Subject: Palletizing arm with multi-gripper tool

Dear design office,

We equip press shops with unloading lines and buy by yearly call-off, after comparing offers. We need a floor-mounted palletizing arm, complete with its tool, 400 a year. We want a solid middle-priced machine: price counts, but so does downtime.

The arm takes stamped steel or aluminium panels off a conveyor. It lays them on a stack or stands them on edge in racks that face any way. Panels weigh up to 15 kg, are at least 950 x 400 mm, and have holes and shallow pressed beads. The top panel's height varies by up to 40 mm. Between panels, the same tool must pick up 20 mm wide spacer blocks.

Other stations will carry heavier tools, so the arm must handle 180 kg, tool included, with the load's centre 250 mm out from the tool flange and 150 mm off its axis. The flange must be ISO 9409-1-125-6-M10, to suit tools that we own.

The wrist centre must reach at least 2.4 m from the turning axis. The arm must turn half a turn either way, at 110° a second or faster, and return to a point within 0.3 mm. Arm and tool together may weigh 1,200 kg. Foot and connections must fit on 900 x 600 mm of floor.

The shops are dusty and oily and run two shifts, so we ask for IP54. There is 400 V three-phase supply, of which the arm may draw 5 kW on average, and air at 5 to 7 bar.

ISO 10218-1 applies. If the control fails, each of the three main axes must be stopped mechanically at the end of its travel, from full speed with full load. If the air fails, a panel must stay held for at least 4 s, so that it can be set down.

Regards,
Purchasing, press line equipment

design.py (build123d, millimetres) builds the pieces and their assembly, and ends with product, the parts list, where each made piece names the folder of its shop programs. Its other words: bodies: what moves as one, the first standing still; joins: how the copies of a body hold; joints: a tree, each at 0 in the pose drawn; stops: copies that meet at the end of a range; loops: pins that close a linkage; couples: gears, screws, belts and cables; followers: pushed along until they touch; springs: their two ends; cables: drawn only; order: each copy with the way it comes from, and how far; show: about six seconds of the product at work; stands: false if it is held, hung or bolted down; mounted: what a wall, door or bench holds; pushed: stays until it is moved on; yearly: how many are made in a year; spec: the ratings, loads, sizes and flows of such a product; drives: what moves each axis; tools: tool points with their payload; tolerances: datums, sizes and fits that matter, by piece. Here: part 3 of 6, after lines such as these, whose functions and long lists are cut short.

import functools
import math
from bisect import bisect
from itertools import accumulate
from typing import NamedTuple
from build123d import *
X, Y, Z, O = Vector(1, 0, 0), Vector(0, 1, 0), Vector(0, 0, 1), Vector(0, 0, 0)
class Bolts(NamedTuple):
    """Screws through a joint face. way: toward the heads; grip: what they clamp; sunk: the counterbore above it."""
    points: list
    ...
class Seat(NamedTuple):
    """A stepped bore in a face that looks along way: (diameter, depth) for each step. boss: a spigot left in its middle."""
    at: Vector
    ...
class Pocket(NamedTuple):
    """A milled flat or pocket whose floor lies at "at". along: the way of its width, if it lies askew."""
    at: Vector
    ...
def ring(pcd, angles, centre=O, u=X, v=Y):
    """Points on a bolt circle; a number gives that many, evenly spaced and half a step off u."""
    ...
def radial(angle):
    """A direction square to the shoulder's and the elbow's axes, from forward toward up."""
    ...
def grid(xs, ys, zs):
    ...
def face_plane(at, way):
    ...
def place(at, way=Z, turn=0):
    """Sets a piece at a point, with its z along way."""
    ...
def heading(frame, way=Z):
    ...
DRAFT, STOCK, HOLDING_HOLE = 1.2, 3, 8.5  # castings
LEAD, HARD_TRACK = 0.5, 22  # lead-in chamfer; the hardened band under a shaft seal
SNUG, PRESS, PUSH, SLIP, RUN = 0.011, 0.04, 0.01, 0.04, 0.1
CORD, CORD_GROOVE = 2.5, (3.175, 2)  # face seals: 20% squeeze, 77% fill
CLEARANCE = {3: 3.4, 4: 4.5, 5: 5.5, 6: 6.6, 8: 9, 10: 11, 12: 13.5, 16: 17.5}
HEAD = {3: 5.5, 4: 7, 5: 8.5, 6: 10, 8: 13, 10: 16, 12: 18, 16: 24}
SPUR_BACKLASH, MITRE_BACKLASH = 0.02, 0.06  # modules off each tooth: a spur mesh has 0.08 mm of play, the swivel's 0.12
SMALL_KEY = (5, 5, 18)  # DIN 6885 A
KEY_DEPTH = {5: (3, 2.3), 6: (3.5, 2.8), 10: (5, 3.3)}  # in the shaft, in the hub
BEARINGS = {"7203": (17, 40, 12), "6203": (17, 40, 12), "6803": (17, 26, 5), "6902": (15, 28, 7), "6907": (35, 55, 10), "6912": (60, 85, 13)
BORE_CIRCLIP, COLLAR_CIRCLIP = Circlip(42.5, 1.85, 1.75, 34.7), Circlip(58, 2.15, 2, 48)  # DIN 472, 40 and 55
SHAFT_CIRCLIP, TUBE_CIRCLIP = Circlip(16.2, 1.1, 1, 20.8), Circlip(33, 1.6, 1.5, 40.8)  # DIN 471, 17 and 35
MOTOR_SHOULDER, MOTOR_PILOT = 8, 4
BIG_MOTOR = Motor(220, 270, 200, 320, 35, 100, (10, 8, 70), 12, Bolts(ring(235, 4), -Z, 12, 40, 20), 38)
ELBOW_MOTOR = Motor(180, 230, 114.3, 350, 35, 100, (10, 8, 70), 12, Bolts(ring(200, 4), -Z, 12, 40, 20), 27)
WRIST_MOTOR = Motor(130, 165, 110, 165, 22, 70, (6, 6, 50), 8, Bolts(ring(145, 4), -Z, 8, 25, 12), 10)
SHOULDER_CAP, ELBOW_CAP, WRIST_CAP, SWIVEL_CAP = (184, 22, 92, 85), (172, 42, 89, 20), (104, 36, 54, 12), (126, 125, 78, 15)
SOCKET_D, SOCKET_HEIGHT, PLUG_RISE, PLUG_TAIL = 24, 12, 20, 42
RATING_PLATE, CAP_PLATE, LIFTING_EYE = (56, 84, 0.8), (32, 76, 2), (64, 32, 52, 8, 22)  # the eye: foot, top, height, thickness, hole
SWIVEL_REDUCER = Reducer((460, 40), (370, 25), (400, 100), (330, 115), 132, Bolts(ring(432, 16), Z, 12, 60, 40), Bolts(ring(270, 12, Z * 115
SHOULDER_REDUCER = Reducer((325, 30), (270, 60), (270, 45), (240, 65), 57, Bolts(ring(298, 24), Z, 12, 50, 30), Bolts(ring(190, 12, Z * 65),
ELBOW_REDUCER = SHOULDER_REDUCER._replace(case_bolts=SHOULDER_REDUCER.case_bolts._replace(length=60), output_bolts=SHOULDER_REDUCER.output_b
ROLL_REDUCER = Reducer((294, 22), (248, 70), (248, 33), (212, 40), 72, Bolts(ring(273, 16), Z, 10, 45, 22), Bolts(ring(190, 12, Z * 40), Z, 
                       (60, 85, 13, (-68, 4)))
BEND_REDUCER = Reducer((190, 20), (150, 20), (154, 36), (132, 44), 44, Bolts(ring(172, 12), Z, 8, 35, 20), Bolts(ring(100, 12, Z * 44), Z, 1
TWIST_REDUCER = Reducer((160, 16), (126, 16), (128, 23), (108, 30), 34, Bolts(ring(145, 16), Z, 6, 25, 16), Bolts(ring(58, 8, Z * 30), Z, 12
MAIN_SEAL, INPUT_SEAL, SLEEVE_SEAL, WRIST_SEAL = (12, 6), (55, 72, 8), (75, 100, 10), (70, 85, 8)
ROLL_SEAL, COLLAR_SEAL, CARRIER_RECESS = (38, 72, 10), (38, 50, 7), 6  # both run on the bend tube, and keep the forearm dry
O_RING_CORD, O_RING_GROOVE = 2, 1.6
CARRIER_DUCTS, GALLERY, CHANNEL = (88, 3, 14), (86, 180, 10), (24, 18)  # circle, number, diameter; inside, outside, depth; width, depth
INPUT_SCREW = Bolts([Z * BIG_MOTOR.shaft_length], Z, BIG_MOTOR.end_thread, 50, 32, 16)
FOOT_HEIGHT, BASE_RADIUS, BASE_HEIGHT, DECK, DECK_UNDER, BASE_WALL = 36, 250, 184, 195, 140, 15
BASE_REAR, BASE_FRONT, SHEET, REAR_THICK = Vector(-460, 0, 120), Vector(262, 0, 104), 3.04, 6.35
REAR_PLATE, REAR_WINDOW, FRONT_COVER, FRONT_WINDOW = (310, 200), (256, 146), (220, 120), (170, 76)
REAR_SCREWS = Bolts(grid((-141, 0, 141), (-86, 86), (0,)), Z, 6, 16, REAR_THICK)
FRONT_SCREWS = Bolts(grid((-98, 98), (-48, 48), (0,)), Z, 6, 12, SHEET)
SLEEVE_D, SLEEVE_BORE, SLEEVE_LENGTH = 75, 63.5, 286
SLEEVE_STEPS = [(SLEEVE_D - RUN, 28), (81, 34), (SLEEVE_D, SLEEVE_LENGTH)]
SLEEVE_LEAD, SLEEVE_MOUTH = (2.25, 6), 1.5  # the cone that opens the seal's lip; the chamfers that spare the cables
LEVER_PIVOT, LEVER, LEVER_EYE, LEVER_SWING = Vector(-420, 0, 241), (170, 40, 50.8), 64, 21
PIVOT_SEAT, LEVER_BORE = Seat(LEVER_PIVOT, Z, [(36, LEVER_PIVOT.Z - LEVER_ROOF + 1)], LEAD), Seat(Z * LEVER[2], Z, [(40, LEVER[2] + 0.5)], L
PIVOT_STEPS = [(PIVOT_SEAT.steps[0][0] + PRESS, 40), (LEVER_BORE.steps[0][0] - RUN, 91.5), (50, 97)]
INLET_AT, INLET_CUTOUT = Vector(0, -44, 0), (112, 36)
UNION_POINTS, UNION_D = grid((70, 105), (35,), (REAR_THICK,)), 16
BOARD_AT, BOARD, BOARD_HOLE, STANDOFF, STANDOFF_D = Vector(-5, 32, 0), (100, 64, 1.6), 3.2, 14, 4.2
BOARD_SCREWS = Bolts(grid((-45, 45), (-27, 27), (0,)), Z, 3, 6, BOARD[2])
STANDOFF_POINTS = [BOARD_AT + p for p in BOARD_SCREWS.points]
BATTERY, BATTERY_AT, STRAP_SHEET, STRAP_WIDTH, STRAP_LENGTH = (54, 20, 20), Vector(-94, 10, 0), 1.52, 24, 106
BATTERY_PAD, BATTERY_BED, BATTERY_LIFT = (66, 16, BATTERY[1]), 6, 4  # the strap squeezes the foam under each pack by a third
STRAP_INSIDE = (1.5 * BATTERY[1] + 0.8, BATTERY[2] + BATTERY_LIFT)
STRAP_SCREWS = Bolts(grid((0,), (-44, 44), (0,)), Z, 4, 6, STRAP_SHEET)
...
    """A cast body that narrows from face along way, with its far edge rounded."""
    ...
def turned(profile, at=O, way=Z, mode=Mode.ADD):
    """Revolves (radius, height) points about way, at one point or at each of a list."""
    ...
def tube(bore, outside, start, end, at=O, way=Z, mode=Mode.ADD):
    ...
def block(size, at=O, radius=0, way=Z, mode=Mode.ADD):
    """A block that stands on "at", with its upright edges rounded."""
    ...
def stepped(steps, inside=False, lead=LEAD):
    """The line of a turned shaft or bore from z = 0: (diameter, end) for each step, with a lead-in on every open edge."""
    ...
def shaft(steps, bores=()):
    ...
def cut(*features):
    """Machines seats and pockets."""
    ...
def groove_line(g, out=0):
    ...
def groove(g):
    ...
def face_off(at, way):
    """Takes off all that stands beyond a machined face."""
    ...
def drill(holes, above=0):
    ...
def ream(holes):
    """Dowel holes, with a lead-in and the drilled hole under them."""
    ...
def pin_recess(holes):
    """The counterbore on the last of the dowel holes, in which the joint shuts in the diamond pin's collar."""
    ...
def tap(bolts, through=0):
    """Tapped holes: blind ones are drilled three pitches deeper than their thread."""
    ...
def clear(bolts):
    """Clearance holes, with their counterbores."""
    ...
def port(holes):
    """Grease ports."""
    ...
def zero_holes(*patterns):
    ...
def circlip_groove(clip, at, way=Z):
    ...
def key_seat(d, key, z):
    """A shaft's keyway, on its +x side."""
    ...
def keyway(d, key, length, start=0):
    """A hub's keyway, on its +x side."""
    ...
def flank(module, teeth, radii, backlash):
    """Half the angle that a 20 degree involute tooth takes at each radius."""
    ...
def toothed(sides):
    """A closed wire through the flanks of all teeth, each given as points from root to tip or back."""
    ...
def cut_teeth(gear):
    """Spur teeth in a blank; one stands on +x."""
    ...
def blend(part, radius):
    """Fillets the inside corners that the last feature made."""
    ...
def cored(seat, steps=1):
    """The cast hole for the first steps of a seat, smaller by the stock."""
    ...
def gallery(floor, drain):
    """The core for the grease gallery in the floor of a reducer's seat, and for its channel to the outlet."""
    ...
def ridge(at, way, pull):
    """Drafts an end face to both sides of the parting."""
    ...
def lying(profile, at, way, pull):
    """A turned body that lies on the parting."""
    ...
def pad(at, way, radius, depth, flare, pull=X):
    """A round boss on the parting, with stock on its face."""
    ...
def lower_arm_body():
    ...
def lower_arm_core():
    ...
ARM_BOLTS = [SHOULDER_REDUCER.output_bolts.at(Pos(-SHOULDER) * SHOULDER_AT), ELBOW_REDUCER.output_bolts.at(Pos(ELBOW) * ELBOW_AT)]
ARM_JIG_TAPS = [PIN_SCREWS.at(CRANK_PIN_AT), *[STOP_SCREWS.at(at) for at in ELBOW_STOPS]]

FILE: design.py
ARM_TAPS = [ARM_COVER_SCREWS.at(place(ARM_WINDOW, -Y)), *[CLAMP_SCREWS.at(place(p, Y)) for p in ARM_CLAMPS],
            *[HARNESS_SCREWS.at(place(p, Y)) for p in HARNESS_CLAMPS]]


def make_lower_arm():
    with BuildPart() as arm:
        add(lower_arm_body())
        add(lower_arm_core(), mode=Mode.SUBTRACT)
        face_off(Y * HUB_FACE, -Y)
        cut(*ARM_CUTS)
        for bolts in ARM_BOLTS:
            clear(bolts)
        for bolts in ARM_TAPS + ARM_JIG_TAPS:
            tap(bolts)
        for holes in ARM_PORTS:
            port(holes)
        zero_holes(*ARM_ZEROS)
    return arm.part


def gearbox_outline(half, x):
    return outline(half + [(-y, z, r) for y, z, r in half[-2:0:-1]], face_plane(ROLL_AXIS + X * x, X))


def pod_loft(wall=0, start=0):
    """The pod's skin, or the room inside it."""
    end, last, sections = POD_FACE - STOCK + 1.5 * wall, math.radians(80), []
    rows = [(start + (POD_SHOULDER - start) * k / 5, 0) for k in range(5)]
    rows += [(POD_SHOULDER + (end - POD_SHOULDER) * math.sin(last * k / 8) / math.sin(last), 1 - math.cos(last * k / 8)) for k in range(9)]
    for y, part in rows:
        x0, x1, z0, z1 = [edge + way * (wall + part * rounding - y * math.tan(math.radians(1.5))) for edge, rounding, way in zip(POD_ROOT, POD_ROUNDING, (1, -1, 1, -1))]
        x, r = (x0 + x1) / 2, (x1 - x0) / 2
        sections.append(hull([(x, z0 + r, r), (x, z1 - r, r)], side_plane(y)).outer_wire())
    return Solid.make_loft(sections)


@functools.cache
def elbow_casing_body():
    face = ELBOW_AT.position.Y + STOCK
    with BuildPart() as body:
        loft([gearbox_outline(GEARBOX_REAR, CASING_REAR - 5.5), gearbox_outline(GEARBOX_FRONT, CASING_FRONT - 11)], ruled=True)
        ridge(X * (CASING_REAR - 5.5), -X, Y)
        ridge(X * (CASING_FRONT - 11), X, Y)
        pad(ROLL_AT.position, X, ROLL_REDUCER.flange[0] / 2 + 1, 20, 2, Y)
        blend(body, 3)
        add(pod_loft())
        drafted(outline(WEB_SIDE, side_plane(0)), Y, 112, 30)
        drafted(outline(WEB_SIDE, side_plane(0)), -Y, -WEB_OUTER, 10)
        for p in TOP_PADS.points:
            drafted(outline(box_corners(22, 34, 3, p.X, p.Z + STOCK - 17), side_plane(0)), Y * math.copysign(1, p.Y), abs(p.Y) + 12, 1)
        for angle, circles in ELBOW_DOGS:
            dog = hull(circles, Plane(O, x_dir=radial(angle), z_dir=-Y))
            drafted(dog, Y, ELBOW_INNER, 2)
            drafted(dog, -Y, 10, 8)
        rim = ELBOW_DRUM - DRUM_EDGE - 2
        turned([(0, ELBOW_OUTER), (rim, ELBOW_OUTER), (rim + ELBOW_OUTER - WEB_OUTER + 1, WEB_OUTER - 1), (0, WEB_OUTER - 1)], O, Y, Mode.SUBTRACT)
        turned([(0, ELBOW_OUTER), (ELBOW_DRUM, ELBOW_OUTER, DRUM_EDGE), (ELBOW_DRUM - 3, face), (0, face)], O, Y)
    return body.part


@functools.cache
def elbow_casing_core():
    with BuildPart() as core:
        add(pod_loft(POD_WALL, 40))
        extrude(hull(WEB_ROOM, side_plane(8)), 70, dir=Y)
        extrude(hull(CORNER_ROOM, Plane.YZ.offset(196)), 76, dir=X)
        tube(0, 2 * ELBOW_DRUM, -70, ELBOW_INNER, O, Y, Mode.SUBTRACT)
        turned([(0, 0), (121, 0), (121, 214), (138, 226), (138, 262), (149, 272), (149, CASING_FRONT), (0, CASING_FRONT)], ROLL_AXIS, X, Mode.SUBTRACT)
        tube(0, 126, 0, 120, [(PLATE_AT * Pos(p)).position for p in WRIST_MOTORS.values()], X, Mode.SUBTRACT)
        tube(0, 20, 0, 32, PLATE_SCREWS.at(PLATE_AT).points, X, Mode.SUBTRACT)
        block((*POD_WINDOW, 36), POD_COVER_AT.position - Y * 4, POD_WINDOW[0] / 2 - 1, Y)
        cored(CASING_CUTS[0])
        gallery(ELBOW_FLOOR, CASING_DRAIN)
        cored(CASING_CUTS[1])
        cored(CASING_CUTS[3])
        extrude(hull([(p.X, p.Y, 43) for p in WRIST_MOTORS.values()], Plane(PLATE_AT).offset(10)), 91)
    return core.part


CASING_TAPS = [ELBOW_REDUCER.case_bolts.at(ELBOW_AT), ELBOW_MOTOR.bolts.at(ELBOW_MOTOR_AT), ROLL_REDUCER.case_bolts.at(ROLL_AT), PLATE_SCREWS.at(PLATE_AT),
               POD_SCREWS.at(POD_COVER_AT), CLAMP_SCREWS.at(CASING_CLAMP_AT), GUIDE_SCREWS.at(GUIDE_AT), TOP_PADS]
CASING_DOWELS = PLATE_DOWELS._replace(points=[(PLATE_AT * Pos(p)).position for p in PLATE_DOWELS.points], way=-X)


def make_elbow_casing():
    with BuildPart() as casing:
        add(elbow_casing_body())
        add(elbow_casing_core(), mode=Mode.SUBTRACT)
        face_off(Y * POD_FACE, -Y)
        face_off(X * CASING_FRONT, X)
        face_off(TOP_PADS.points[0], Z)
        cut(DRUM_FACE, *CASING_CUTS)
        for bolts in CASING_TAPS:
            tap(bolts)
        ream(CASING_DOWELS)
        cut(pin_recess(CASING_DOWELS))
        port(CASING_PORTS)
        port(CASING_DRAIN)
        zero_holes(*CASING_ZEROS)
    return casing.part


@functools.cache
def motor_plate_body():
    with BuildPart() as body:
        drafted(outline(PLATE_OUTLINE, Plane.XY.offset(PLATE_THICK + STOCK)), -Z, PLATE_THICK + 2 * STOCK)
        turned([(0, -4), (39, -4), (38, 29), (0, 29)], list(WRIST_MOTORS.values()), mode=Mode.SUBTRACT)
    return body.part


def make_motor_plate():
    with BuildPart() as plate:
        add(motor_plate_body())
        face_off(O, -Z)
        face_off(Z * PLATE_THICK, Z)
        cut(*PLATE_CUTS)
        for at in WRIST_MOTORS.values():
            tap(WRIST_MOTOR.bolts.at(Pos(at)))
        clear(PLATE_SCREWS)
        ream(PLATE_DOWELS)
        port(PLATE_PORTS)
    return plate.part


@functools.cache
def forearm_body():
    root, front = ROLL_REDUCER.output_bolts.grip + STOCK, TUBE_LENGTH - COLLAR_SCREWS.grip - STOCK
    with BuildPart() as body:
        turned([(0, 0), (TUBE_ROOT / 2 + 4, 0), (TUBE_ROOT / 2 + 4, root), (TUBE_ROOT / 2, root + 6, 8), (TUBE_ROOT / 2, TUBE_STEP, 20), (TUBE_D / 2, TUBE_STEP + 22, 20),
                (TUBE_D / 2, front - 5, 8), (TUBE_D / 2 + 1, front), (TUBE_D / 2 + 1, TUBE_LENGTH), (0, TUBE_LENGTH)])
        for d, start, end in ((ROOT_FLANGE, -9, root + 2), (COLLAR_D, front - 1, TUBE_LENGTH + 5)):
            lying([(0, start), (d / 2, start), (d / 2, end), (0, end)], O, Z, Y)
        for way in (Y, -Y):
            drafted(outline(box_corners(FOREARM_PAD[0], FOREARM_PAD[2], 2, 0, FOREARM_PAD_Z), side_plane(0)), way, FOREARM_PAD[1] / 2, 1)
    return body.part


@functools.cache
def forearm_core():
    with BuildPart() as core:
        wide, narrow = TUBE_ROOT / 2 - TUBE_WALL, TUBE_D / 2 - TUBE_WALL
        turned([(0, -14), (wide, -14), (wide, TUBE_STEP - 4, 20), (narrow, TUBE_STEP + 18, 20), (narrow, TUBE_LENGTH + 10), (0, TUBE_LENGTH + 10)])
    return core.part


FOREARM_BOLTS = [ROLL_REDUCER.output_bolts.at(Pos(0, 0, -ROLL_REDUCER.output[1])), COLLAR_SCREWS.at(Pos(0, 0, TUBE_LENGTH))]


def make_forearm():
    with BuildPart() as forearm:
        add(forearm_body())
        add(forearm_core(), mode=Mode.SUBTRACT)
        for seat in FOREARM_CUTS:
            face_off(seat.at, seat.way)
        cut(*FOREARM_CUTS, *FOREARM_BACKS)
        for bolts in FOREARM_BOLTS:
            clear(bolts)
        for bolts in FOREARM_PAD_HOLES:
            tap(bolts)
        ream(FOREARM_DOWEL)
        zero_holes(FOREARM_ZERO)
    return forearm.part


@functools.cache
def wrist_collar_body():
    shoulder = COLLAR_LENGTH + STOCK
    with BuildPart() as body:
        turned([(0, -11), (66, -11), (67, -STOCK), (COLLAR_D / 2 - 1, -STOCK), (COLLAR_D / 2, 40), (COLLAR_D / 2 - 1, 80, 6), (WRIST_FLANGE / 2 + 1, 82, 3), (WRIST_FLANGE / 2, shoulder),
                (51, shoulder), (50, COLLAR_LENGTH + 10), (39, COLLAR_LENGTH + 10, 3), (36.5, QUILL_END + STOCK), (0, QUILL_END + STOCK)])
    return body.part


@functools.cache
def wrist_collar_core():
    with BuildPart() as core:
        turned([(0, -12), (52, -12), (52, 10, 8), (70, 34, 12), (70, 60, 12), (46, 70, 8), (40, 92, 8), (22, 96, 8), (22, QUILL_END + 6), (0, QUILL_END + 6)])
    return core.part


COLLAR_TAPS = [COLLAR_SCREWS, WRIST_SCREWS._replace(points=ring(WRIST_PCD, len(WRIST_SCREWS.points), Z * COLLAR_LENGTH), way=Z)]


def make_wrist_collar():
    with BuildPart() as collar:
        add(wrist_collar_body())
        add(wrist_collar_core(), mode=Mode.SUBTRACT)
        face_off(COLLAR_CUTS[0].at, -Z)
        face_off(Z * QUILL_END, Z)
        cut(*COLLAR_CUTS)
        circlip_groove(COLLAR_CIRCLIP, Z * QUILL_BEARING)
        tube(SEAM[0], COLLAR_D + 2, 0, SEAM[1], [Z * z for z in COLLAR_SEAMS], mode=Mode.SUBTRACT)
        for bolts, holes in zip(COLLAR_TAPS, COLLAR_DOWELS):
            tap(bolts)
            ream(holes)
    return collar.part

@functools.cache
def wrist_body_body():
    flange, seat = WRIST_BACK + WRIST_SCREWS.grip + STOCK, BEND_AT.position.Y
    with BuildPart() as body:
        lying([(0, JOURNAL_END - STOCK), (33, JOURNAL_END - STOCK), (33.5, -68, 2), (38, -67), (38.5, -59, 2), (BARREL_D / 2, -57, 8), (BARREL_D / 2, 30, 6), (BEND_REDUCER.flange[0] / 2, 40, 6),
               (BEND_REDUCER.flange[0] / 2, seat + 5), (0, seat + 5)], O, Y, Z)
        lying([(0, WRIST_BACK - 4), (WRIST_FLANGE / 2, WRIST_BACK - 4), (WRIST_FLANGE / 2, flange + 1), (0, flange + 1)], O, X, Z)
        turned([(0, WRIST_BACK), (58, WRIST_BACK), (58, flange + 2), (NECK_D / 2, -140, 60), (NECK_D / 2, -8), (0, -8)], O, X)
        start, end, width = NECK_RIB
        for way in (Z, -Z):
            drafted(outline([(start - 10, -40), (start, NECK_RIB_FACE, 8), (end, NECK_RIB_FACE, 8), (end + 10, -40)]), way, width / 2, 3)
    return body.part


@functools.cache
def wrist_body_core():
    with BuildPart() as core:
        turned([(0, CROSS_FLOOR), (46, CROSS_FLOOR, 6), (46, 60), (0, 60)], O, Y)
        cored(WRIST_CUTS[1])
        turned([(0, WRIST_BACK - 10), (NECK_BORE / 2, WRIST_BACK - 10), (NECK_BORE / 2, -26, 4), (0, -26)], O, X)
    return core.part


def make_wrist_body():
    with BuildPart() as wrist:
        add(wrist_body_body())
        add(wrist_body_core(), mode=Mode.SUBTRACT)
        cut(*WRIST_FACES, *WRIST_CUTS, SEAL_TRACK, WRIST_FLANGE_BACK)
        circlip_groove(BORE_CIRCLIP, Y * CIRCLIP_Y, -Y)
        clear(WRIST_SCREWS)
        ream(WRIST_DOWEL)
        port(NECK_PORT)
        zero_holes(WRIST_ZERO)
        tap(BEND_REDUCER.case_bolts.at(BEND_AT))
    return wrist.part


@functools.cache
def tilting_housing_body():
    with BuildPart() as body:
        drafted(hull(NEAR_SIDE, side_plane(NEAR_INNER)), -Y, NEAR_INNER - NEAR_OUTER + STOCK)
        drafted(hull(BLOCK_SIDE, side_plane(NEAR_INNER)), Y, FAR_INNER - NEAR_INNER + STOCK)
        turned([(0, NEAR_INNER), (56, NEAR_INNER), (52, SEAL_FACE + STOCK), (0, SEAL_FACE + STOCK)], O, Y)
        turned([(0, NEAR_INNER), (38, NEAR_INNER), (36, 33, 10), (0, 33)], X * CROSS_X, Y)
        drafted(hull(CHEEK_LUG, side_plane(NEAR_INNER)), -Y, CHEEK_LUG_THICK, 2)
        drafted(hull(CHEEK_CHAMBER, side_plane(NEAR_OUTER - STOCK - 1)), Y, NEAR_FLOOR - NEAR_OUTER + STOCK + 1, 3, Mode.SUBTRACT, 2)
    return body.part


@functools.cache
def tilting_housing_core():
    with BuildPart() as core:
        extrude(hull([(x, 0, CROSS_ROOM / 2) for x in (CROSS_X, 160)], side_plane(CROSS_FLOOR)), 50, dir=Y)
        fillet(core.edges().filter_by(Axis.Y, reverse=True), 3)
        tube(0, CROSS_ROOM + 1, CROSS_X - 2, 160, way=X)
        cored(HOUSING_CUTS[-1])
    return core.part


HOUSING_TAPS = [COVER_SCREWS, CHEEK_SCREWS, TWIST_REDUCER.case_bolts.at(TWIST_AT)]


def make_tilting_housing():
    with BuildPart() as housing:
        add(tilting_housing_body())
        add(tilting_housing_core(), mode=Mode.SUBTRACT)
        for at, way in ((Y * NEAR_OUTER, -Y), (Y * FAR_INNER, Y), (TWIST_AT.position, X)):
            face_off(at, way)
        cut(*HOUSING_CUTS)
        circlip_groove(BORE_CIRCLIP, Vector(CROSS_X, CIRCLIP_Y, 0), -Y)
        drill(TWIST_DUCT)
        zero_holes(*HOUSING_ZEROS)
        ream(CHEEK_DOWELS)
        for bolts in HOUSING_TAPS:
            tap(bolts)
    return housing.part


@functools.cache
def drive_cheek_body():
    with BuildPart() as body:
        drafted(hull(FAR_SIDE, side_plane(FAR_INNER - STOCK)), Y, 24, 6)
        turned([(0, FAR_INNER), (96, FAR_INNER), (94, FAR_OUTER - 10), (74, FAR_OUTER, 20), (0, FAR_OUTER)], O, Y)
        blend(body, 12)
    return body.part


def make_drive_cheek():
    with BuildPart() as cheek:
        add(drive_cheek_body())
        face_off(Y * FAR_INNER, -Y)
        cut(CHEEK_SEAT)
        clear(BEND_REDUCER.output_bolts.at(BEND_AT))
        clear(CHEEK_SCREWS)
        ream(CHEEK_DOWEL_HOLES)
        port(CHEEK_PORT)
        port(TWIST_PORT)
    return cheek.part


@functools.cache
def gear_cover_body():
    with BuildPart() as body:
        drafted(hull(COVER_SIDE, side_plane(NEAR_OUTER + STOCK)), -Y, COVER_THICK + STOCK, 7)
    return body.part


COVER_RECESSES = [Seat(Vector(x, NEAR_OUTER, 0), Y, [(26, 8.5)]) for x in (0, CROSS_X)]  # over the cheek gears' screws


def make_gear_cover():
    with BuildPart() as cover:
        add(gear_cover_body())
        face_off(Y * NEAR_OUTER, Y)
        cut(*COVER_RECESSES)
        clear(COVER_SCREWS)
        port(COVER_PORT)
    return cover.part


# ---- Gears, shafts and other turned pieces -----------------------------------------------------------------
# The spur gears run at up to 15 m/s, and want grade 7. They are never quenched with their teeth: cut from tempered steel, they are finish-hobbed on the finished bore,
# and gas-nitrided at 510 C, which leaves the flanks as cut. At rated torque the flanks bear 310 to 580 MPa; the steel under the skin lasts at 750.
def gear_blank(gear, hub, length):
    """The turned steps of a gear with a hub on either side of its teeth."""
    return [(hub, gear.start)] * (gear.start > 0) + [(gear.tip, gear.end)] + [(hub, length)] * (length > gear.end)


def keyed_gear(gear, hub, length, bore, key):
    with BuildPart() as wheel:
        shaft(gear_blank(gear, hub, length), [(bore, length)])
        cut_teeth(gear)
        keyway(bore, key, length)
    return wheel.part


def make_swivel_pinion():
    return keyed_gear(SWIVEL_PINION, SWIVEL_PINION_HUB, SWIVEL_PINION.end, BIG_MOTOR.shaft, BIG_MOTOR.key)


def make_roll_pinion():
    return keyed_gear(PINIONS["roll"], PINION_HUB, PINION_LENGTH, WRIST_MOTOR.shaft, WRIST_MOTOR.key)


def make_bend_pinion():
    return keyed_gear(PINIONS["bend"], PINION_HUB, PINION_LENGTH, WRIST_MOTOR.shaft, WRIST_MOTOR.key)


def make_twist_pinion():
    return keyed_gear(PINIONS["twist"], PINION_HUB, PINION_LENGTH, WRIST_MOTOR.shaft, WRIST_MOTOR.key)


def make_bend_wheel():
    return keyed_gear(BEND_WHEEL, BEND_WHEEL_HUB, WHEEL_LENGTH, TUBE_SEAT, SMALL_KEY)


def make_twist_wheel():
    return keyed_gear(TWIST_WHEEL, SMALL_HUB, WHEEL_LENGTH, SHAFT_D, SMALL_KEY)


def make_cheek_gear():
    return keyed_gear(CHEEK_GEAR, SMALL_HUB, CHEEK_GEAR.end, SHAFT_D, SMALL_KEY)


def make_idler():
    with BuildPart() as idler:
        shaft([(IDLER.tip, IDLER.end)], IDLER_BORES)
        cut_teeth(IDLER)
    return idler.part


def make_roll_wheel():
    with BuildPart() as wheel:
        shaft([(ROLL_WHEEL.tip, ROLL_WHEEL.end)], [(ROLL_WHEEL_BORE, ROLL_WHEEL.end)])
        cut_teeth(ROLL_WHEEL)
        clear(ROLL_WHEEL_SCREWS)
    return wheel.part


def make_swivel_wheel():
    with BuildPart() as wheel:
        tube(0, SWIVEL_WHEEL.tip, 0, SWIVEL_WHEEL.end)
        cut(SWIVEL_WHEEL_SEAT, *SWIVEL_WHEEL_WINDOWS)
        clear(SWIVEL_WHEEL_SCREWS)
        cut_teeth(SWIVEL_WHEEL)
    return wheel.part


def end_washer(steps, screw):
    with BuildPart() as washer:
        shaft(steps)
        tube(0, CLEARANCE[screw.size], 0, steps[-1][1], mode=Mode.SUBTRACT)
    return washer.part


def make_swivel_pinion_washer():
    return end_washer(SWIVEL_WASHER_STEPS, SWIVEL_PINION_SCREW)


def make_pinion_washer():
    return end_washer(PINION_WASHER_STEPS, PINION_SCREW)


def make_gear_washer():
    return end_washer(GEAR_WASHER_STEPS, GEAR_SCREW)


def end_tap(z, way=Z):
    """The hole for a gear's screw in a shaft's end."""
    return GEAR_SCREW._replace(points=[Z * z], way=way)


def socket_line(pipe):
    deep = SPIGOT + 2
    return stepped([(pipe.socket, deep), (pipe.d - 2 * pipe.wall, pipe.length - deep), (pipe.socket, pipe.length)], inside=True)


def drive_tube(pipe):
    with BuildPart() as middle:
        turned([(pipe.d / 2, 0), (pipe.d / 2, pipe.length), *socket_line(pipe)[::-1]])
    return middle.part


def make_twist_shaft():
    return drive_tube(TWIST_MIDDLE)


def make_bend_tube():
    return drive_tube(BEND_MIDDLE)


def make_twist_rear_end():
    with BuildPart() as end:
        shaft(TWIST_REAR_STEPS)
        circlip_groove(SHAFT_CIRCLIP, Z * TWIST_WHEEL_Z, -Z)
        key_seat(SHAFT_D, SMALL_KEY, TWIST_SHAFT_KEYS[0])
    return end.part


def make_twist_front_end():
    with BuildPart() as end:
        shaft(TWIST_FRONT_STEPS)
        key_seat(SHAFT_D, SMALL_KEY, TWIST_SHAFT_KEYS[1])
        tap(end_tap(TWIST_FRONT_STEPS[-1][1]))
    return end.part


def make_bend_rear_end():
    with BuildPart() as end:
        shaft(BEND_REAR_STEPS, BEND_REAR_BORES)
        circlip_groove(TUBE_CIRCLIP, Z * BEND_WHEEL_Z, -Z)
        key_seat(TUBE_SEAT, SMALL_KEY, BEND_TUBE_KEYS[0])
    return end.part


def make_bend_front_end():
    with BuildPart() as end:
        shaft(BEND_FRONT_STEPS, BEND_FRONT_BORES)
        key_seat(TUBE_SEAT, SMALL_KEY, BEND_TUBE_KEYS[1])
    return end.part


CROSS_TAPS = [end_tap(0, -Z), end_tap(CROSS_STEPS[-1][1])]


def make_cross_shaft():
    with BuildPart() as rod:
        shaft(CROSS_STEPS)
        for z, bolts in zip(CROSS_KEYS, CROSS_TAPS):
            key_seat(SHAFT_D, SMALL_KEY, z)
            tap(bolts)
    return rod.part


def make_idler_pin():
    with BuildPart() as pin:
        shaft(IDLER_PIN_STEPS)
        circlip_groove(SHAFT_CIRCLIP, Z * IDLER_GROOVE)
    return pin.part


def make_spacer():
    with BuildPart() as spacer:
        tube(SPACER[0], SPACER[1], 0, SPACER[2])
    return spacer.part


def make_tube_spacer():
    with BuildPart() as spacer:
        tube(TUBE_SPACER[0], TUBE_SPACER[1], 0, TUBE_SPACER[2])
    return spacer.part


def make_distance_sleeve():
    with BuildPart() as sleeve:
        tube(DISTANCE_SLEEVE[0], DISTANCE_SLEEVE[1], 0, DISTANCE_SLEEVE[2])
    return sleeve.part


def make_swivel_spacer():
    with BuildPart() as spacer:
        tube(SWIVEL_SPACER[0], SWIVEL_SPACER[1], 0, SWIVEL_SPACER[2])
    return spacer.part


def sleeve_line(steps):
    """The cable sleeve's outside, with the cone at its top."""
    radius, (rise, long) = steps[-1][0] / 2, SLEEVE_LEAD
    return stepped(steps)[:-2] + [(radius, SLEEVE_LENGTH - long), (radius - rise, SLEEVE_LENGTH)]


def make_cable_sleeve():
    with BuildPart() as sleeve:
        turned(sleeve_line(SLEEVE_STEPS) + stepped([(SLEEVE_BORE, SLEEVE_LENGTH)], inside=True, lead=SLEEVE_MOUTH)[::-1])
    return sleeve.part


def make_balancer_pin():
    with BuildPart() as pin:
        shaft(PIN_STEPS)
        clear(PIN_SCREWS)
    return pin.part


def make_stop_dog():
    with BuildPart() as dog:
        shaft(DOG_STEPS)
    return dog.part


def make_pivot_pin():
    with BuildPart() as pin:
        shaft(PIVOT_STEPS)
    return pin.part


def make_tool_flange():
    with BuildPart() as flange:
        shaft([(FLANGE_D, FLANGE_THICK)], FLANGE_BORES)
        clear(FLANGE_BOLTS)
        tap(FLANGE_TAPS)
        ream(FLANGE_DOWEL)
        tube(0, FLANGE_PLUG[0], 0, FLANGE_THICK, mode=Mode.SUBTRACT)
        zero_holes(FLANGE_ZERO)
    return flange.part


# ---- Sheet pieces and the board ---------------------------------------------------------------------------------------
def make_connector_plate():
    with BuildPart() as plate:
        block((*REAR_PLATE, REAR_THICK), radius=12)
        block((*INLET_CUTOUT, REAR_THICK), INLET_AT, 3, mode=Mode.SUBTRACT)
        clear(REAR_SCREWS)
        for bolts in CONNECTOR_PLATE_TAPS:
            tap(bolts, REAR_THICK)
        tube(0, UNION_D + 0.5, -REAR_THICK, 0, UNION_POINTS, mode=Mode.SUBTRACT)
        tube(0, STANDOFF_D, 0, REAR_THICK, STANDOFF_POINTS, mode=Mode.SUBTRACT)
    return plate.part


def lever_outline():
    long, wide, _ = LEVER
    with BuildSketch() as plan:
        add(hull([(0, 0, wide / 2), (long, 0, wide / 2)]))
        Circle(LEVER_EYE / 2)
        fillet(plan.vertices().filter_by_position(Axis.X, wide / 2, LEVER_EYE / 2 - 1), 12)
    return plan.face()


def make_stop_lever():
    with BuildPart() as lever:
        extrude(lever_outline(), LEVER[2], dir=Z)
        cut(LEVER_BORE)
    return lever.part


def buffer_outline():
    (long, high, _), at, slope = BUFFER, BUFFER_FACE.position, heading(BUFFER_FACE, X)
    rear, top, bottom = BUFFER_FRONT - long, BUFFER_AT.Z + high / 2, BUFFER_AT.Z - high / 2
    return [(rear, bottom, 4), (BUFFER_FRONT, bottom, 4), (BUFFER_FRONT, top, 4), (at.X + (top - at.Z) * slope.X / slope.Z, top, 4), (rear, at.Z + (rear - at.X) * slope.Z / slope.X, 4)]


def make_shoulder_buffer():
    with BuildPart() as cap:
        extrude(outline(buffer_outline(), side_plane(BUFFER_AT.Y)), BUFFER[2], dir=Y)
        cut(BUFFER_SOCKET)
        clear(BUFFER_SCREWS)
    return cap.part


def make_battery_pad():
    with BuildPart() as foam:
        block(BATTERY_PAD, Y * (BATTERY_PAD[1] / 2))
        block(BATTERY, Y * (BATTERY_BED + BATTERY[1] / 2), mode=Mode.SUBTRACT)
    return foam.part


def make_front_cover():
    with BuildPart() as cover:
        block((*FRONT_COVER, SHEET), radius=14)
        clear(FRONT_SCREWS)
    return cover.part


def make_arm_cover():
    with BuildPart() as cover:
        tube(0, ARM_COVER_D, 0, SHEET)
        clear(ARM_COVER_SCREWS)
    return cover.part


def make_user_panel():
    with BuildPart() as panel:
        block((*POD_COVER, SHEET), radius=34)
        clear(POD_SCREWS)
    return panel.part


def make_connector_bracket():
    (right, left), x, z, t = BRACKET_SIDES, BRACKET_BACK, TOP_PADS.points[0].Z, SHEET
    bend = [(x - 2 * t, z), (x, z, t), (x, z - 2 * t), (x + t, z - 2 * t), (x + t, z + t, 2 * t), (x - 2 * t, z + t)]
    with BuildPart() as bracket:
        extrude(outline(bend, side_plane(right)), left - right, dir=Y)
        extrude(outline([(x - 2 * t, left), (x - 2 * t, right), *BRACKET_TOP], Plane.XY.offset(z)), t, dir=Z)
        extrude(outline([(right, z - 2 * t), (left, z - 2 * t), *BRACKET_CORNER, (right, BRACKET_FOOT, 8)], Plane.YZ.offset(x)), t, dir=X)
        clear(CONNECTOR_BRACKET_SCREWS)
        clear(MULTIPORT_SCREWS.at(MULTIPORT_AT))
        tube(0, UNION_D + 0.5, -t, 0, BRACKET_UNION, X, Mode.SUBTRACT)
    return bracket.part


def make_battery_strap():
    t, (wide, high), end = STRAP_SHEET, STRAP_INSIDE, STRAP_LENGTH / 2
    half = [(wide, high, t), (wide, 0, 2 * t), (end, 0), (end, t), (wide + t, t, t), (wide + t, high + t, 2 * t)]
    with BuildPart() as strap:
        extrude(outline(half + [(-y, *rest) for y, *rest in half[::-1]], Plane.YZ), STRAP_WIDTH / 2, both=True)
        clear(STRAP_SCREWS)
    return strap.part


def make_encoder_board():
    with BuildPart() as board:
        block(BOARD)
        tube(0, BOARD_HOLE, 0, BOARD[2], BOARD_SCREWS.points, mode=Mode.SUBTRACT)
    return board.part


# ---- Gripper ----------------------------------------------------------------------------------------------------------
ADAPTER_TAPS = [*[RAIL_SCREWS.at(Pos(0, y, 0)) for y in (-RAIL_Y, RAIL_Y)], SENSOR_BOX_SCREWS.at(SENSOR_BOX_AT)]


def make_adapter_plate():
    with BuildPart() as plate:
        block(ADAPTER, Z * -ADAPTER[2], 8)
        chamfer(plate.edges().filter_by(Plane.XY), EDGE_BREAK)
        pilot = (FLANGE_PILOT[0] - SLIP) / 2
        turned([(0, 0), (pilot, 0), (pilot, ADAPTER_PILOT - LEAD), (pilot - LEAD, ADAPTER_PILOT), (0, ADAPTER_PILOT)])
        cut(ADAPTER_WINDOW)
        clear(TOOL_SCREWS)
        ream(TOOL_DOWEL)
        cut(pin_recess(TOOL_DOWEL))
        for bolts in ADAPTER_TAPS:
            tap(bolts, ADAPTER[2])
        tap(VALVE_PLATE_SCREWS.at(VALVE_PLATE_AT))
    return plate.part


RAIL_SEATS = [Seat(p, -Z, [(BUSH_D, RAIL[2] + 0.5)], LEAD) for p in RAIL_BUSHES]
RAIL_TAPS = [*[BUSH_SCREWS.at(Pos(p)) for p in RAIL_BUSHES], CROSS_BAR_SCREWS._replace(points=grid((-STATION_X, STATION_X), (-20, 20), (0,))),
             CLAMP_SCREWS.at(RAIL_CLAMP_AT), MANIFOLD_SCREWS.at(Pos(MANIFOLD_AT))]
RAIL_EDGE_TAPS = [Bolts(grid((198, 250), (-RAIL[1] / 2,), (RAIL[2] / 2,)), -Y, 5, 8, 0),
                  HANGER_SCREWS._replace(points=[Vector(side * p.X, RAIL[1] / 2, p.Z) for side in (-1, 1) for p in HANGER_SCREWS.points])]


def make_rail():
    with BuildPart() as rail:
        block(RAIL)
        chamfer(rail.edges().filter_by(Plane.XY), EDGE_BREAK)
        cut(*RAIL_SEATS)
        clear(RAIL_SCREWS)
        for bolts in RAIL_TAPS:
            tap(bolts, RAIL[2])
        for bolts in RAIL_EDGE_TAPS:
            tap(bolts)
    return rail.part


def make_cross_bar():
    with BuildPart() as bar:
        block(CROSS_BAR, Z * -CROSS_BAR[2])
        clear(CROSS_BAR_SCREWS)
        clear(BRACKET_SCREWS.at(SENSOR_BRACKET_AT))
    return bar.part


def make_sensor_bracket():
    with BuildPart() as bracket:
        block(SENSOR_BRACKET, Z * -SENSOR_BRACKET[2])
        tap(BRACKET_SCREWS)
        tap(SENSOR_THREAD, SENSOR_BRACKET[1])
    return bracket.part


def rod_taps(top):
    return [CAP_SCREW._replace(points=[Z * (top - ROD_FOOT)]), ROD_SCREWS._replace(points=[O])]


def make_guide_rod(top=ROD_TOP):
    with BuildPart() as rod:
        shaft([(ROD_D, top - ROD_FOOT)])
        for bolts in rod_taps(top):
            tap(bolts)
    return rod.part


def make_short_guide_rod():
    return make_guide_rod(SHORT_ROD_TOP)


def make_pad_spring():
    with BuildPart() as spring:
        tube(SPRING_D - 2 * SPRING_WIRE, SPRING_D, 0, SPRING_FITTED)
    return spring.part


def make_tie_plate():
    with BuildPart() as plate:
        block(TIE_PLATE, radius=18)
        clear(TIE_SCREWS)
    return plate.part


def make_rod_cap():
    with BuildPart() as cap:
        tube(0, CAP_D, 0, TIE_PLATE[2])
        clear(CAP_SCREW)
    return cap.part

ROD_SOCKETS = [Seat(X * x, Z, [ROD_SOCKET], LEAD) for x in ROD_XS]
ROD_BAR_HOLES = [ROD_SCREWS, PAD_SCREWS._replace(points=[O], way=-Z, grip=ROD_BAR[2])]
ROD_BAR_TAPS = SIDE_PLATE_SCREWS.at(SIDE_PLATE_AT)


def make_rod_bar():
    with BuildPart() as bar:
        block(ROD_BAR, Z * -ROD_BAR[2])
        cut(*ROD_SOCKETS)
        for bolts in ROD_BAR_HOLES:
            clear(bolts)
        tap(ROD_BAR_TAPS)
    return bar.part


BEAM_NOTCHES = [Pocket(p + Z * (PAD_BEAM[2] - ROD_BAR[2]), Z, PAD_BEAM[0] + 30, ROD_BAR[1] + 1, ROD_BAR[2] + 1) for p in PAD_SCREWS.points]
BEAM_TAPS = LIFT_PLATE_SCREWS.at(Pos(0, LIFT_AXIS.Y, PAD_BEAM[2]))


def make_pad_beam():
    with BuildPart() as beam:
        block(PAD_BEAM)
        cut(*BEAM_NOTCHES)
        clear(PAD_SCREWS)
        tap(BEAM_TAPS)
    return beam.part


def make_lift_plate():
    (wide, thick), root = LIFT_PLATE, CROSS_BAR[0] / 2
    end = LIFT_AXIS.X - wide / 2
    with BuildPart() as plate:
        extrude(outline([(root, -wide / 2, 3), (root, wide / 2, 3), (end, wide / 2, 15), (end, -wide / 2, 15)]), thick, dir=Z)
        clear(LIFT_PLATE_SCREWS)
        clear(LIFT_SCREW.at(Pos(LIFT_AXIS.X, 0, 0)))
    return plate.part


def on_hanger(at, side=1):
    """A place on the front of the left (-1) or the right hanger, with its x outboard."""
    return place(Vector(side * at[0], HANGER_Y, at[1]), -Y, 90 - 90 * side)


HANGER_AT = place(Y * (HANGER_Y + HANGER_THICK), -Y)
HANGER_HOLES, *HANGER_TAPS = [bolts.at(HANGER_AT.inverse()) for bolts in (HANGER_SCREWS, EJECTOR_SCREWS.at(on_hanger(EJECTOR_AT)), HOSE_HOLDER_SCREWS.at(on_hanger(HOSE_HOLDER_AT)))]


def make_ejector_hanger():
    with BuildPart() as hanger:
        extrude(outline(HANGER), HANGER_THICK, dir=Z)
        clear(HANGER_HOLES)
        for bolts in HANGER_TAPS:
            tap(bolts, HANGER_THICK)
    return hanger.part


PAD_TAPS = [PAD_SCREWS.at(Pos(shift, 0, 0)) for shift in PAD_SHIFTS]


def make_suction_body():
    with BuildPart() as body:
        block(PAD, Z * -PAD[2], PAD_CORNER)
        chamfer(body.edges().filter_by(Plane.XY), EDGE_BREAK)
        cut(PAD_ROOM)
        groove(PAD_GROOVE)
        for bolts in (*PAD_TAPS, PAD_PLATE_SCREWS):
            tap(bolts)
        drill(PAD_DUCT)
        drill(PAD_PORT_HOLE)
        tap(PAD_PORT, PAD_PORT.thread)
    return body.part


def make_orifice_plate():
    with BuildPart() as plate:
        block((*PAD[:2], PAD_PLATE), radius=PAD_CORNER)
        tap(CELL_TAPS, PAD_PLATE)
        with Locations(*[face_plane(p + Z * PAD[2], -Z) for p in PAD_PLATE_SCREWS.points]):
            CounterSinkHole(CLEARANCE[4] / 2, COUNTERSINK / 2, counter_sink_angle=90)
    return plate.part


def make_foam_face():
    with BuildPart() as foam:
        block((*PAD[:2], FOAM), radius=PAD_CORNER)
        tube(0, CELL_D, 0, FOAM, PAD_CELLS, mode=Mode.SUBTRACT)
        tube(0, COUNTERSINK, PAD[2], PAD[2] + FOAM, PAD_PLATE_SCREWS.points, mode=Mode.SUBTRACT)  # a worn face comes off with its plate
    return foam.part


def make_side_plate():
    with BuildPart() as plate:
        block(SIDE_PLATE, Vector(SIDE_PLATE[0] / 2, 0, -SIDE_PLATE[2]))
        clear(SIDE_PLATE_SCREWS)
        clear(SLIDE_SCREWS)
    return plate.part


def make_guard_plate():
    with BuildPart() as plate:
        block(GUARD_PLATE, Vector(GUARD_PLATE[0] / 2, 0, -SIDE_PLATE[2]))
        cut(GUARD_REBATE)
        clear(SIDE_PLATE_SCREWS)
    return plate.part


def make_finger():
    with BuildPart() as finger:
        block(FINGER, Z * -FINGER[2])
        clear(FINGER_SCREWS)
    return finger.part


def make_valve_plate():
    with BuildPart() as plate:
        block(VALVE_PLATE, radius=4)
        clear(VALVE_PLATE_SCREWS)
        clear(VALVE_SCREWS.at(Pos(VALVE_AT)))
    return plate.part


# ---- Bought: servo motors -----------------------------------------------------------------------------------------------
def motor_sockets(motor):
    """Where the power and the encoder socket stand, on the motor's +y side."""
    return [Vector(0, motor.side / 2, -motor.length * part) for part in (0.42, 0.86)]


def octagon(side, corner, radius=3):
    """A square with its corners cut back to that distance from the middle."""
    a, b = side / 2, corner * math.sqrt(2) - side / 2
    return [(u, v, radius) for u, v in ((a, -b), (a, b), (b, a), (-b, a), (-a, b), (-a, -b), (-b, -a), (b, -a))]


def make_motor_stator(motor):
    flange, corner = motor.bolts.grip, motor.bolts.points[0].length - HEAD[motor.bolts.size] / 2 - 1.5
    with BuildPart() as stator:
        extrude(outline(octagon(motor.side, motor.corners / 2)), flange, dir=-Z)
        extrude(outline(octagon(motor.side - 6, corner)), motor.length, dir=-Z)
        extrude(outline(octagon(motor.side, corner + 0.5), Plane.XY.offset(-motor.length * 0.72)), motor.length * 0.26, dir=-Z)
        tube(0, motor.pilot - RUN, 0, MOTOR_PILOT)
        for at in motor_sockets(motor):
            block((36, 36, 8), at - Y * 6, 4, Y)
            tube(0, SOCKET_D, 0, SOCKET_HEIGHT, at, Y)
        if motor is BIG_MOTOR:
            block(RATING_PLATE, Vector(motor.side / 2, 0, -motor.length * 0.85), 2, X)
            foot, top, height, thick, hole = LIFTING_EYE
            for side in (-1, 1):
                root = Vector(side * 40, motor.side / 2 - 3, -motor.length * 0.58)
                eye = [(0, -foot / 2), (height, -top / 2, 6), (height, top / 2, 6), (0, foot / 2)]
                extrude(outline(eye, face_plane(root, X)), thick / 2, both=True)
                tube(0, hole, -thick, thick, root + Y * (height * 0.6), X, Mode.SUBTRACT)
        tube(0, motor.side * 0.5 + 1.5, -motor.length * 0.68, -flange - 8, mode=Mode.SUBTRACT)
        tube(0, motor.side * 0.7, -motor.length, -motor.length * 0.76, mode=Mode.SUBTRACT)
        tube(0, motor.shaft + 10 + RUN, -motor.length, MOTOR_PILOT, mode=Mode.SUBTRACT)
        clear(motor.bolts)
    return stator.part


def rotor_end(motor):
    return Bolts([Z * motor.shaft_length], Z, motor.end_thread, 2.5 * motor.end_thread, 0)


def make_motor_rotor(motor):
    with BuildPart() as rotor:
        tube(0, motor.side * 0.5, -motor.length * 0.68 + RUN, -motor.bolts.grip - 8 - RUN)
        tube(0, motor.shaft + 10, -motor.length + 2, MOTOR_SHOULDER)
        tube(0, 10, -motor.length - 12, 0)
        shaft([(motor.shaft + SNUG, motor.shaft_length)])
        with Locations(key_place(motor.shaft, motor.key, motor.shaft_length - 4 - motor.key[2] / 2)):
            add(make_key(motor.key))
        tap(rotor_end(motor))
    return rotor.part


def make_motor_brake(motor):
    with BuildPart() as brake:
        tube(motor.shaft + 11, motor.side * 0.7, -motor.length, -motor.length * 0.76)
    return brake.part


def make_encoder():
    with BuildPart() as encoder:
        tube(10.5, 60, 0, 16)
    return encoder.part


def make_end_cap(size):
    d, length, corner, radius = size
    with BuildPart() as cap:
        drafted(outline(octagon(d, corner, radius)), Z, length, 4)
        if size is SWIVEL_CAP:
            block(CAP_PLATE, Vector(d / 2 - 2.5, 0, length * 0.6), 2, X)
        tube(0, d - 20, 0, length - 4, mode=Mode.SUBTRACT)
    return cap.part


def make_motor_plug():
    """An elbow plug with a bayonet sleeve; its cable leaves along +x."""
    with BuildPart() as plug:
        tube(0, 31, 2.5, 16)
        turned([(0, 16), (13, 16), (13, SOCKET_HEIGHT + PLUG_RISE + 13, 6), (0, SOCKET_HEIGHT + PLUG_RISE + 13)])
        tube(0, 21, 0, PLUG_TAIL, Z * (SOCKET_HEIGHT + PLUG_RISE), X)
        tube(0, SOCKET_D, 0, SOCKET_HEIGHT, mode=Mode.SUBTRACT)
    return plug.part


# ---- Bought: reducers --------------------------------------------------------------------------------------
def main_bearing(reducer):
    """Bore, outside and width of a reducer's two angular-contact bearings, and where each begins."""
    outside, width = reducer.spigot[0] * 0.9, (reducer.spigot[1] + output_back(reducer)) // 4
    return outside - 2 * width, outside, width, (-reducer.spigot[1] + 1, output_back(reducer) - 2 - width)


def output_back(reducer):
    """Where the output flange begins."""
    return reducer.output[1] - reducer.output_bolts.thread - 3


def first_stage(reducer, shift=0, play=0, mode=Mode.ADD):
    """The input's toothed band, which the carrier's spur gears keep in place."""
    tube(0, reducer.bore + 8 + play, -20 - play, -14 + play, Z * (reducer.output[1] + shift), mode=mode)


def input_bearing_rooms(reducer, play=0, shift=0):
    """A wrist reducer's input runs in two angular-contact bearings in the carrier."""
    bore, outside, width, starts = reducer.input_bearings
    tube(bore - play, outside, -play / 2, width + play / 2, [Z * (z + shift) for z in starts], mode=Mode.SUBTRACT)


def make_reducer_case(reducer):
    bore, outside, width, starts = main_bearing(reducer)
    (spigot, back), (nose, front) = reducer.spigot, reducer.nose
    with BuildPart() as case:
        turned([(0, -back), (spigot / 2 - 1, -back), ((spigot - RUN) / 2, 1 - back), ((spigot - RUN) / 2, 0), (reducer.flange[0] / 2, 0),
                (reducer.flange[0] / 2, reducer.flange[1], 1), (nose / 2, reducer.flange[1]), (nose / 2, front, 1), (0, front)])
        tube(spigot + 0.4, spigot + 5.6, 0, O_RING_GROOVE, mode=Mode.SUBTRACT)
        tube(0, outside - width + 1, -back, front, mode=Mode.SUBTRACT)
        tube(0, outside, 0, width, [Z * z for z in starts], mode=Mode.SUBTRACT)
        tube(0, reducer.output[0] + 1, output_back(reducer) - 0.5, front, mode=Mode.SUBTRACT)
        tube(0, reducer.output[0] + MAIN_SEAL[0], front - MAIN_SEAL[1], front, mode=Mode.SUBTRACT)
        clear(reducer.case_bolts)
    return case.part


def make_reducer_carrier(reducer):
    bore, outside, width, starts = main_bearing(reducer)
    (output, face), back = reducer.output, output_back(reducer)
    with BuildPart() as carrier:
        tube(0, outside - width, -reducer.spigot[1], back)
        turned([(0, back), ((output - RUN) / 2, back), ((output - RUN) / 2, face - 1), (output / 2 - 1, face), (0, face)])
        tube(bore - RUN, outside, -RUN / 2, width + RUN / 2, [Z * z for z in starts], mode=Mode.SUBTRACT)
        tube(0, reducer.bore, -reducer.spigot[1], face, mode=Mode.SUBTRACT)
        tube(0, output * 0.45 if output > 200 else reducer.bore + 2, face - CARRIER_RECESS, face, mode=Mode.SUBTRACT)
        if reducer.input_bearings:
            input_bearing_rooms(reducer)
        else:
            first_stage(reducer, play=RUN, mode=Mode.SUBTRACT)
        if reducer is SHOULDER_REDUCER or reducer is ELBOW_REDUCER:
            tube(0, CARRIER_DUCTS[2], -reducer.spigot[1], face, ring(*CARRIER_DUCTS[:2]), mode=Mode.SUBTRACT)
        tap(reducer.output_bolts, reducer.output_bolts.thread)
    return carrier.part


def make_main_bearing(reducer):
    bore, outside, width, _ = main_bearing(reducer)
    with BuildPart() as bearing:
        tube(bore, outside, 0, width)
    return bearing.part


def make_input_bearing(reducer):
    bore, outside, width, _ = reducer.input_bearings
    with BuildPart() as bearing:
        tube(bore, outside, 0, width)
    return bearing.part


def make_input_gear():
    """The shoulder's and the elbow's first-stage pinion. Keyed and screwed to the motor, it comes out with it; z = 0 is the motor's face."""
    end = BIG_MOTOR.shaft_length + INPUT_SCREW.grip + INPUT_SCREW.sunk
    with BuildPart() as gear:
        turned([(0, MOTOR_SHOULDER), (INPUT_SEAL[0] / 2, MOTOR_SHOULDER), (INPUT_SEAL[0] / 2, end - 3), (INPUT_SEAL[0] / 2 - 1.5, end), (0, end)])
        tube(0, BIG_MOTOR.shaft + SLIP, 0, BIG_MOTOR.shaft_length + 2, mode=Mode.SUBTRACT)
        keyway(BIG_MOTOR.shaft, BIG_MOTOR.key, BIG_MOTOR.shaft_length)
        clear(INPUT_SCREW)
    return gear.part


def make_swivel_centre_gear():
    with BuildPart() as gear:
        tube(0, SWIVEL_REDUCER.bore - RUN, -90, 0)
        shaft([(SWIVEL_WHEEL_BORE + SNUG, PAN_TOP + BEARINGS["6818"][2] - SWIVEL_WHEEL_Z)])
        first_stage(SWIVEL_REDUCER, DECK - SWIVEL_WHEEL_Z)
        tube(0, SLEEVE_D + 5, -90, 90, mode=Mode.SUBTRACT)
        tap(SWIVEL_WHEEL_SCREWS)
    return gear.part


def make_roll_centre_gear():
    """z = 0 is the back of the wheel that it carries."""
    with BuildPart() as gear:
        tube(0, ROLL_WHEEL_BORE - SLIP, 0, ROLL_WHEEL.end)
        tube(0, 100, ROLL_WHEEL.end, ROLL_WHEEL.end + 18)
        tube(0, ROLL_REDUCER.bore - RUN, ROLL_WHEEL.end, 136)
        input_bearing_rooms(ROLL_REDUCER, RUN, CASING_FRONT - GEAR_X["roll"])
        tube(0, BEND_TUBE_D + 4, 0, 136, mode=Mode.SUBTRACT)
        tube(0, BEARINGS["6907"][1], 0, 14, mode=Mode.SUBTRACT)  # the bend tube's rear bearing floats
        tap(ROLL_WHEEL_SCREWS)
    return gear.part


def make_input_shaft(reducer, mitre, behind):
    """A wrist reducer's input, with a keyed stub for the mitre gear on -z."""
    with BuildPart() as rod:
        tube(0, reducer.bore - RUN, 0, behind + reducer.output[1] - 8)
        input_bearing_rooms(reducer, RUN, behind)
        turned([(0, 0), ((mitre.bore - PUSH) / 2, 0), *stepped([(mitre.bore - PUSH, MITRE_SEAT)])[2:], (0, MITRE_SEAT)], way=-Z)
        key_seat(mitre.bore, SMALL_KEY, -MITRE_KEY)
        if not mitre.set_screw:
            tap(end_tap(-MITRE_SEAT, -Z))
    return rod.part


# ---- Bought: standard parts and fittings ------------------------------------------------------------------------------
def set_screw_hole(mitre):
    """It lies opposite a mitre gear's keyway."""
    return Bolts([Vector(-mitre.hub / 2, 0, mitre.set_screw)], -X, *SET_SCREW, 0)


def make_mitre_gear(mitre):
    module, teeth, width, distance, hub, bore, set_screw = mitre
    cone, apex, s = mitre.cone, Z * distance, math.sqrt(0.5)
    small, heights = 1 - width / cone, [h * module for h in (-1.25, -0.6, 0, 0.5, 1)]

    def on_cone(h, part=1):
        return (cone + h) * s * part, distance - (cone - h) * s * part

    half = list(zip(heights, flank(module, teeth / s, [cone + h for h in heights], MITRE_BACKLASH)))
    half = [(heights[0] - 0.3, half[0][1])] + half[1:]
    with BuildPart() as gear:
        back = on_cone(-2 * module)
        turned([(0, 0), (hub / 2, 0), (hub / 2, back[1]), back, on_cone(heights[0]), on_cone(heights[0], small), (0, mitre.length)])
        with PolarLocations(0, teeth):
            add(Solid.make_loft([tooth_end(half, cone, apex, part) for part in (0.995, small + 0.005)], ruled=True))
        tube(0, bore, 0, distance, mode=Mode.SUBTRACT)
        keyway(bore, SMALL_KEY, distance)
        if set_screw:
            tap(set_screw_hole(mitre), hub / 2)
        if mitre is HOLLOW_MITRE:
            front = distance - SMALL_MITRE.distance - SPACER[2]
            tube(0, BEARINGS["6203"][1] - SNUG, front - BEARINGS["6203"][2], distance, mode=Mode.SUBTRACT)
            circlip_groove(BORE_CIRCLIP, Z * front)
    return gear.part


def tooth_end(half, cone, apex, part):
    """A mitre tooth's outline, square to the pitch cone at that part of its length."""
    along, out = Vector(1, 0, -1).normalized(), Vector(1, 0, 1).normalized()
    return toothed([[apex + (along * cone + out * ((cone + h) * math.cos(a) - cone) + Y * (side * (cone + h) * math.sin(a))) * part for h, a in half[::-side]] for side in (-1, 1)])


def key_place(d, key, z):
    return Location(Plane((d / 2 - KEY_DEPTH[key[0]][0], 0, z), x_dir=Z, z_dir=X))


def make_key(key=SMALL_KEY):
    with BuildPart() as piece:
        with BuildSketch():
            SlotOverall(key[2], key[0])
        extrude(amount=key[1])
    return piece.part


def make_bearing_ring(name, outer):
    # the row of balls is a band on the outer ring, which runs in the inner ring's raceway
    bore, outside, width = BEARINGS[name]
    raceway, shoulder = [bore + part * (outside - bore) for part in (0.26, 0.32)]
    with BuildPart() as bearing:
        if outer:
            tube(shoulder + RUN, outside, 0, width)
            tube(raceway + RUN, outside, (width + RUN) / 3, (2 * width - RUN) / 3)
        else:
            tube(bore, shoulder, 0, width)
            tube(raceway, outside, width / 3, 2 * width / 3, mode=Mode.SUBTRACT)
    return bearing.part


def make_lip_seal(bore, outside, width):
    with BuildPart() as seal:
        turned([(bore / 2 - 0.7, 0.6), (bore / 2 + 1, 0.6), (bore / 2 + 2, width - 2), (outside / 2 - 1.5, width - 2), (outside / 2 - 1.5, 0), (outside / 2, 0), (outside / 2, width), (bore / 2, width)])
    return seal.part


def make_main_seal(reducer):
    return make_lip_seal(reducer.output[0], reducer.output[0] + MAIN_SEAL[0], MAIN_SEAL[1])


def make_o_ring(reducer):
    with BuildPart() as o_ring:
        Torus((reducer.spigot[0] + 1 + O_RING_CORD) / 2, O_RING_CORD / 2)
    return o_ring.part


def make_circlip(size):
    bore, outside = sorted((size.groove, size.edge))
    with BuildPart() as clip:
        tube(bore, outside, 0, size.thick)
        block((outside / 2, bore / 6, size.thick), X * (outside / 2), mode=Mode.SUBTRACT)
    return clip.part


def make_face_seal(g):
    """An O-ring as it lies in its groove."""
    with BuildPart() as o_ring:
        with BuildSketch(Plane(X * (g.width / 2), z_dir=Y)):
            Circle(CORD / 2)
        sweep(path=groove_line(g))
    return o_ring.part


def hex_socket(across, top, depth):
    with BuildSketch(Plane.XY.offset(top)) as socket:
        RegularPolygon(across / 2, 6, major_radius=False)
    extrude(socket.sketch, -depth, mode=Mode.SUBTRACT)


@functools.cache
def make_cap_screw(size, length):
    r, head = size / 2, HEAD[size] / 2
    with BuildPart() as screw:
        turned([(0, -length), (r - 0.6, -length), (r, 0.6 - length), (r, 0), (head, 0), (head, 0.9 * size), (0.88 * head, size), (0, size)])
        hex_socket({3: 2.5, 4: 3, 5: 4, 6: 5}.get(size, size - 2), size, 0.55 * size)
    return screw.part


def make_countersunk_screw():
    with BuildPart() as screw:
        turned([(0, -PAD_PLATE_SCREWS.length), (2, -PAD_PLATE_SCREWS.length), (2, -2.48), (4.48, 0), (0, 0)])
        hex_socket(2.5, 0, 1.8)
    return screw.part


def make_set_screw():
    d, length = SET_SCREW
    with BuildPart() as screw:
        turned([(0, -length), (d / 2 - 0.6, -length), (d / 2, 0.6 - length), (d / 2, 0), (0, 0)])
        hex_socket(2.5, 0, 2)
    return screw.part


def make_washer(bore, outside, thick):
    with BuildPart() as washer:
        tube(bore, outside, 0, thick)
    return washer.part


def make_dowel(d, length):
    with BuildPart() as dowel:
        shaft([(d, length)])
    return dowel.part
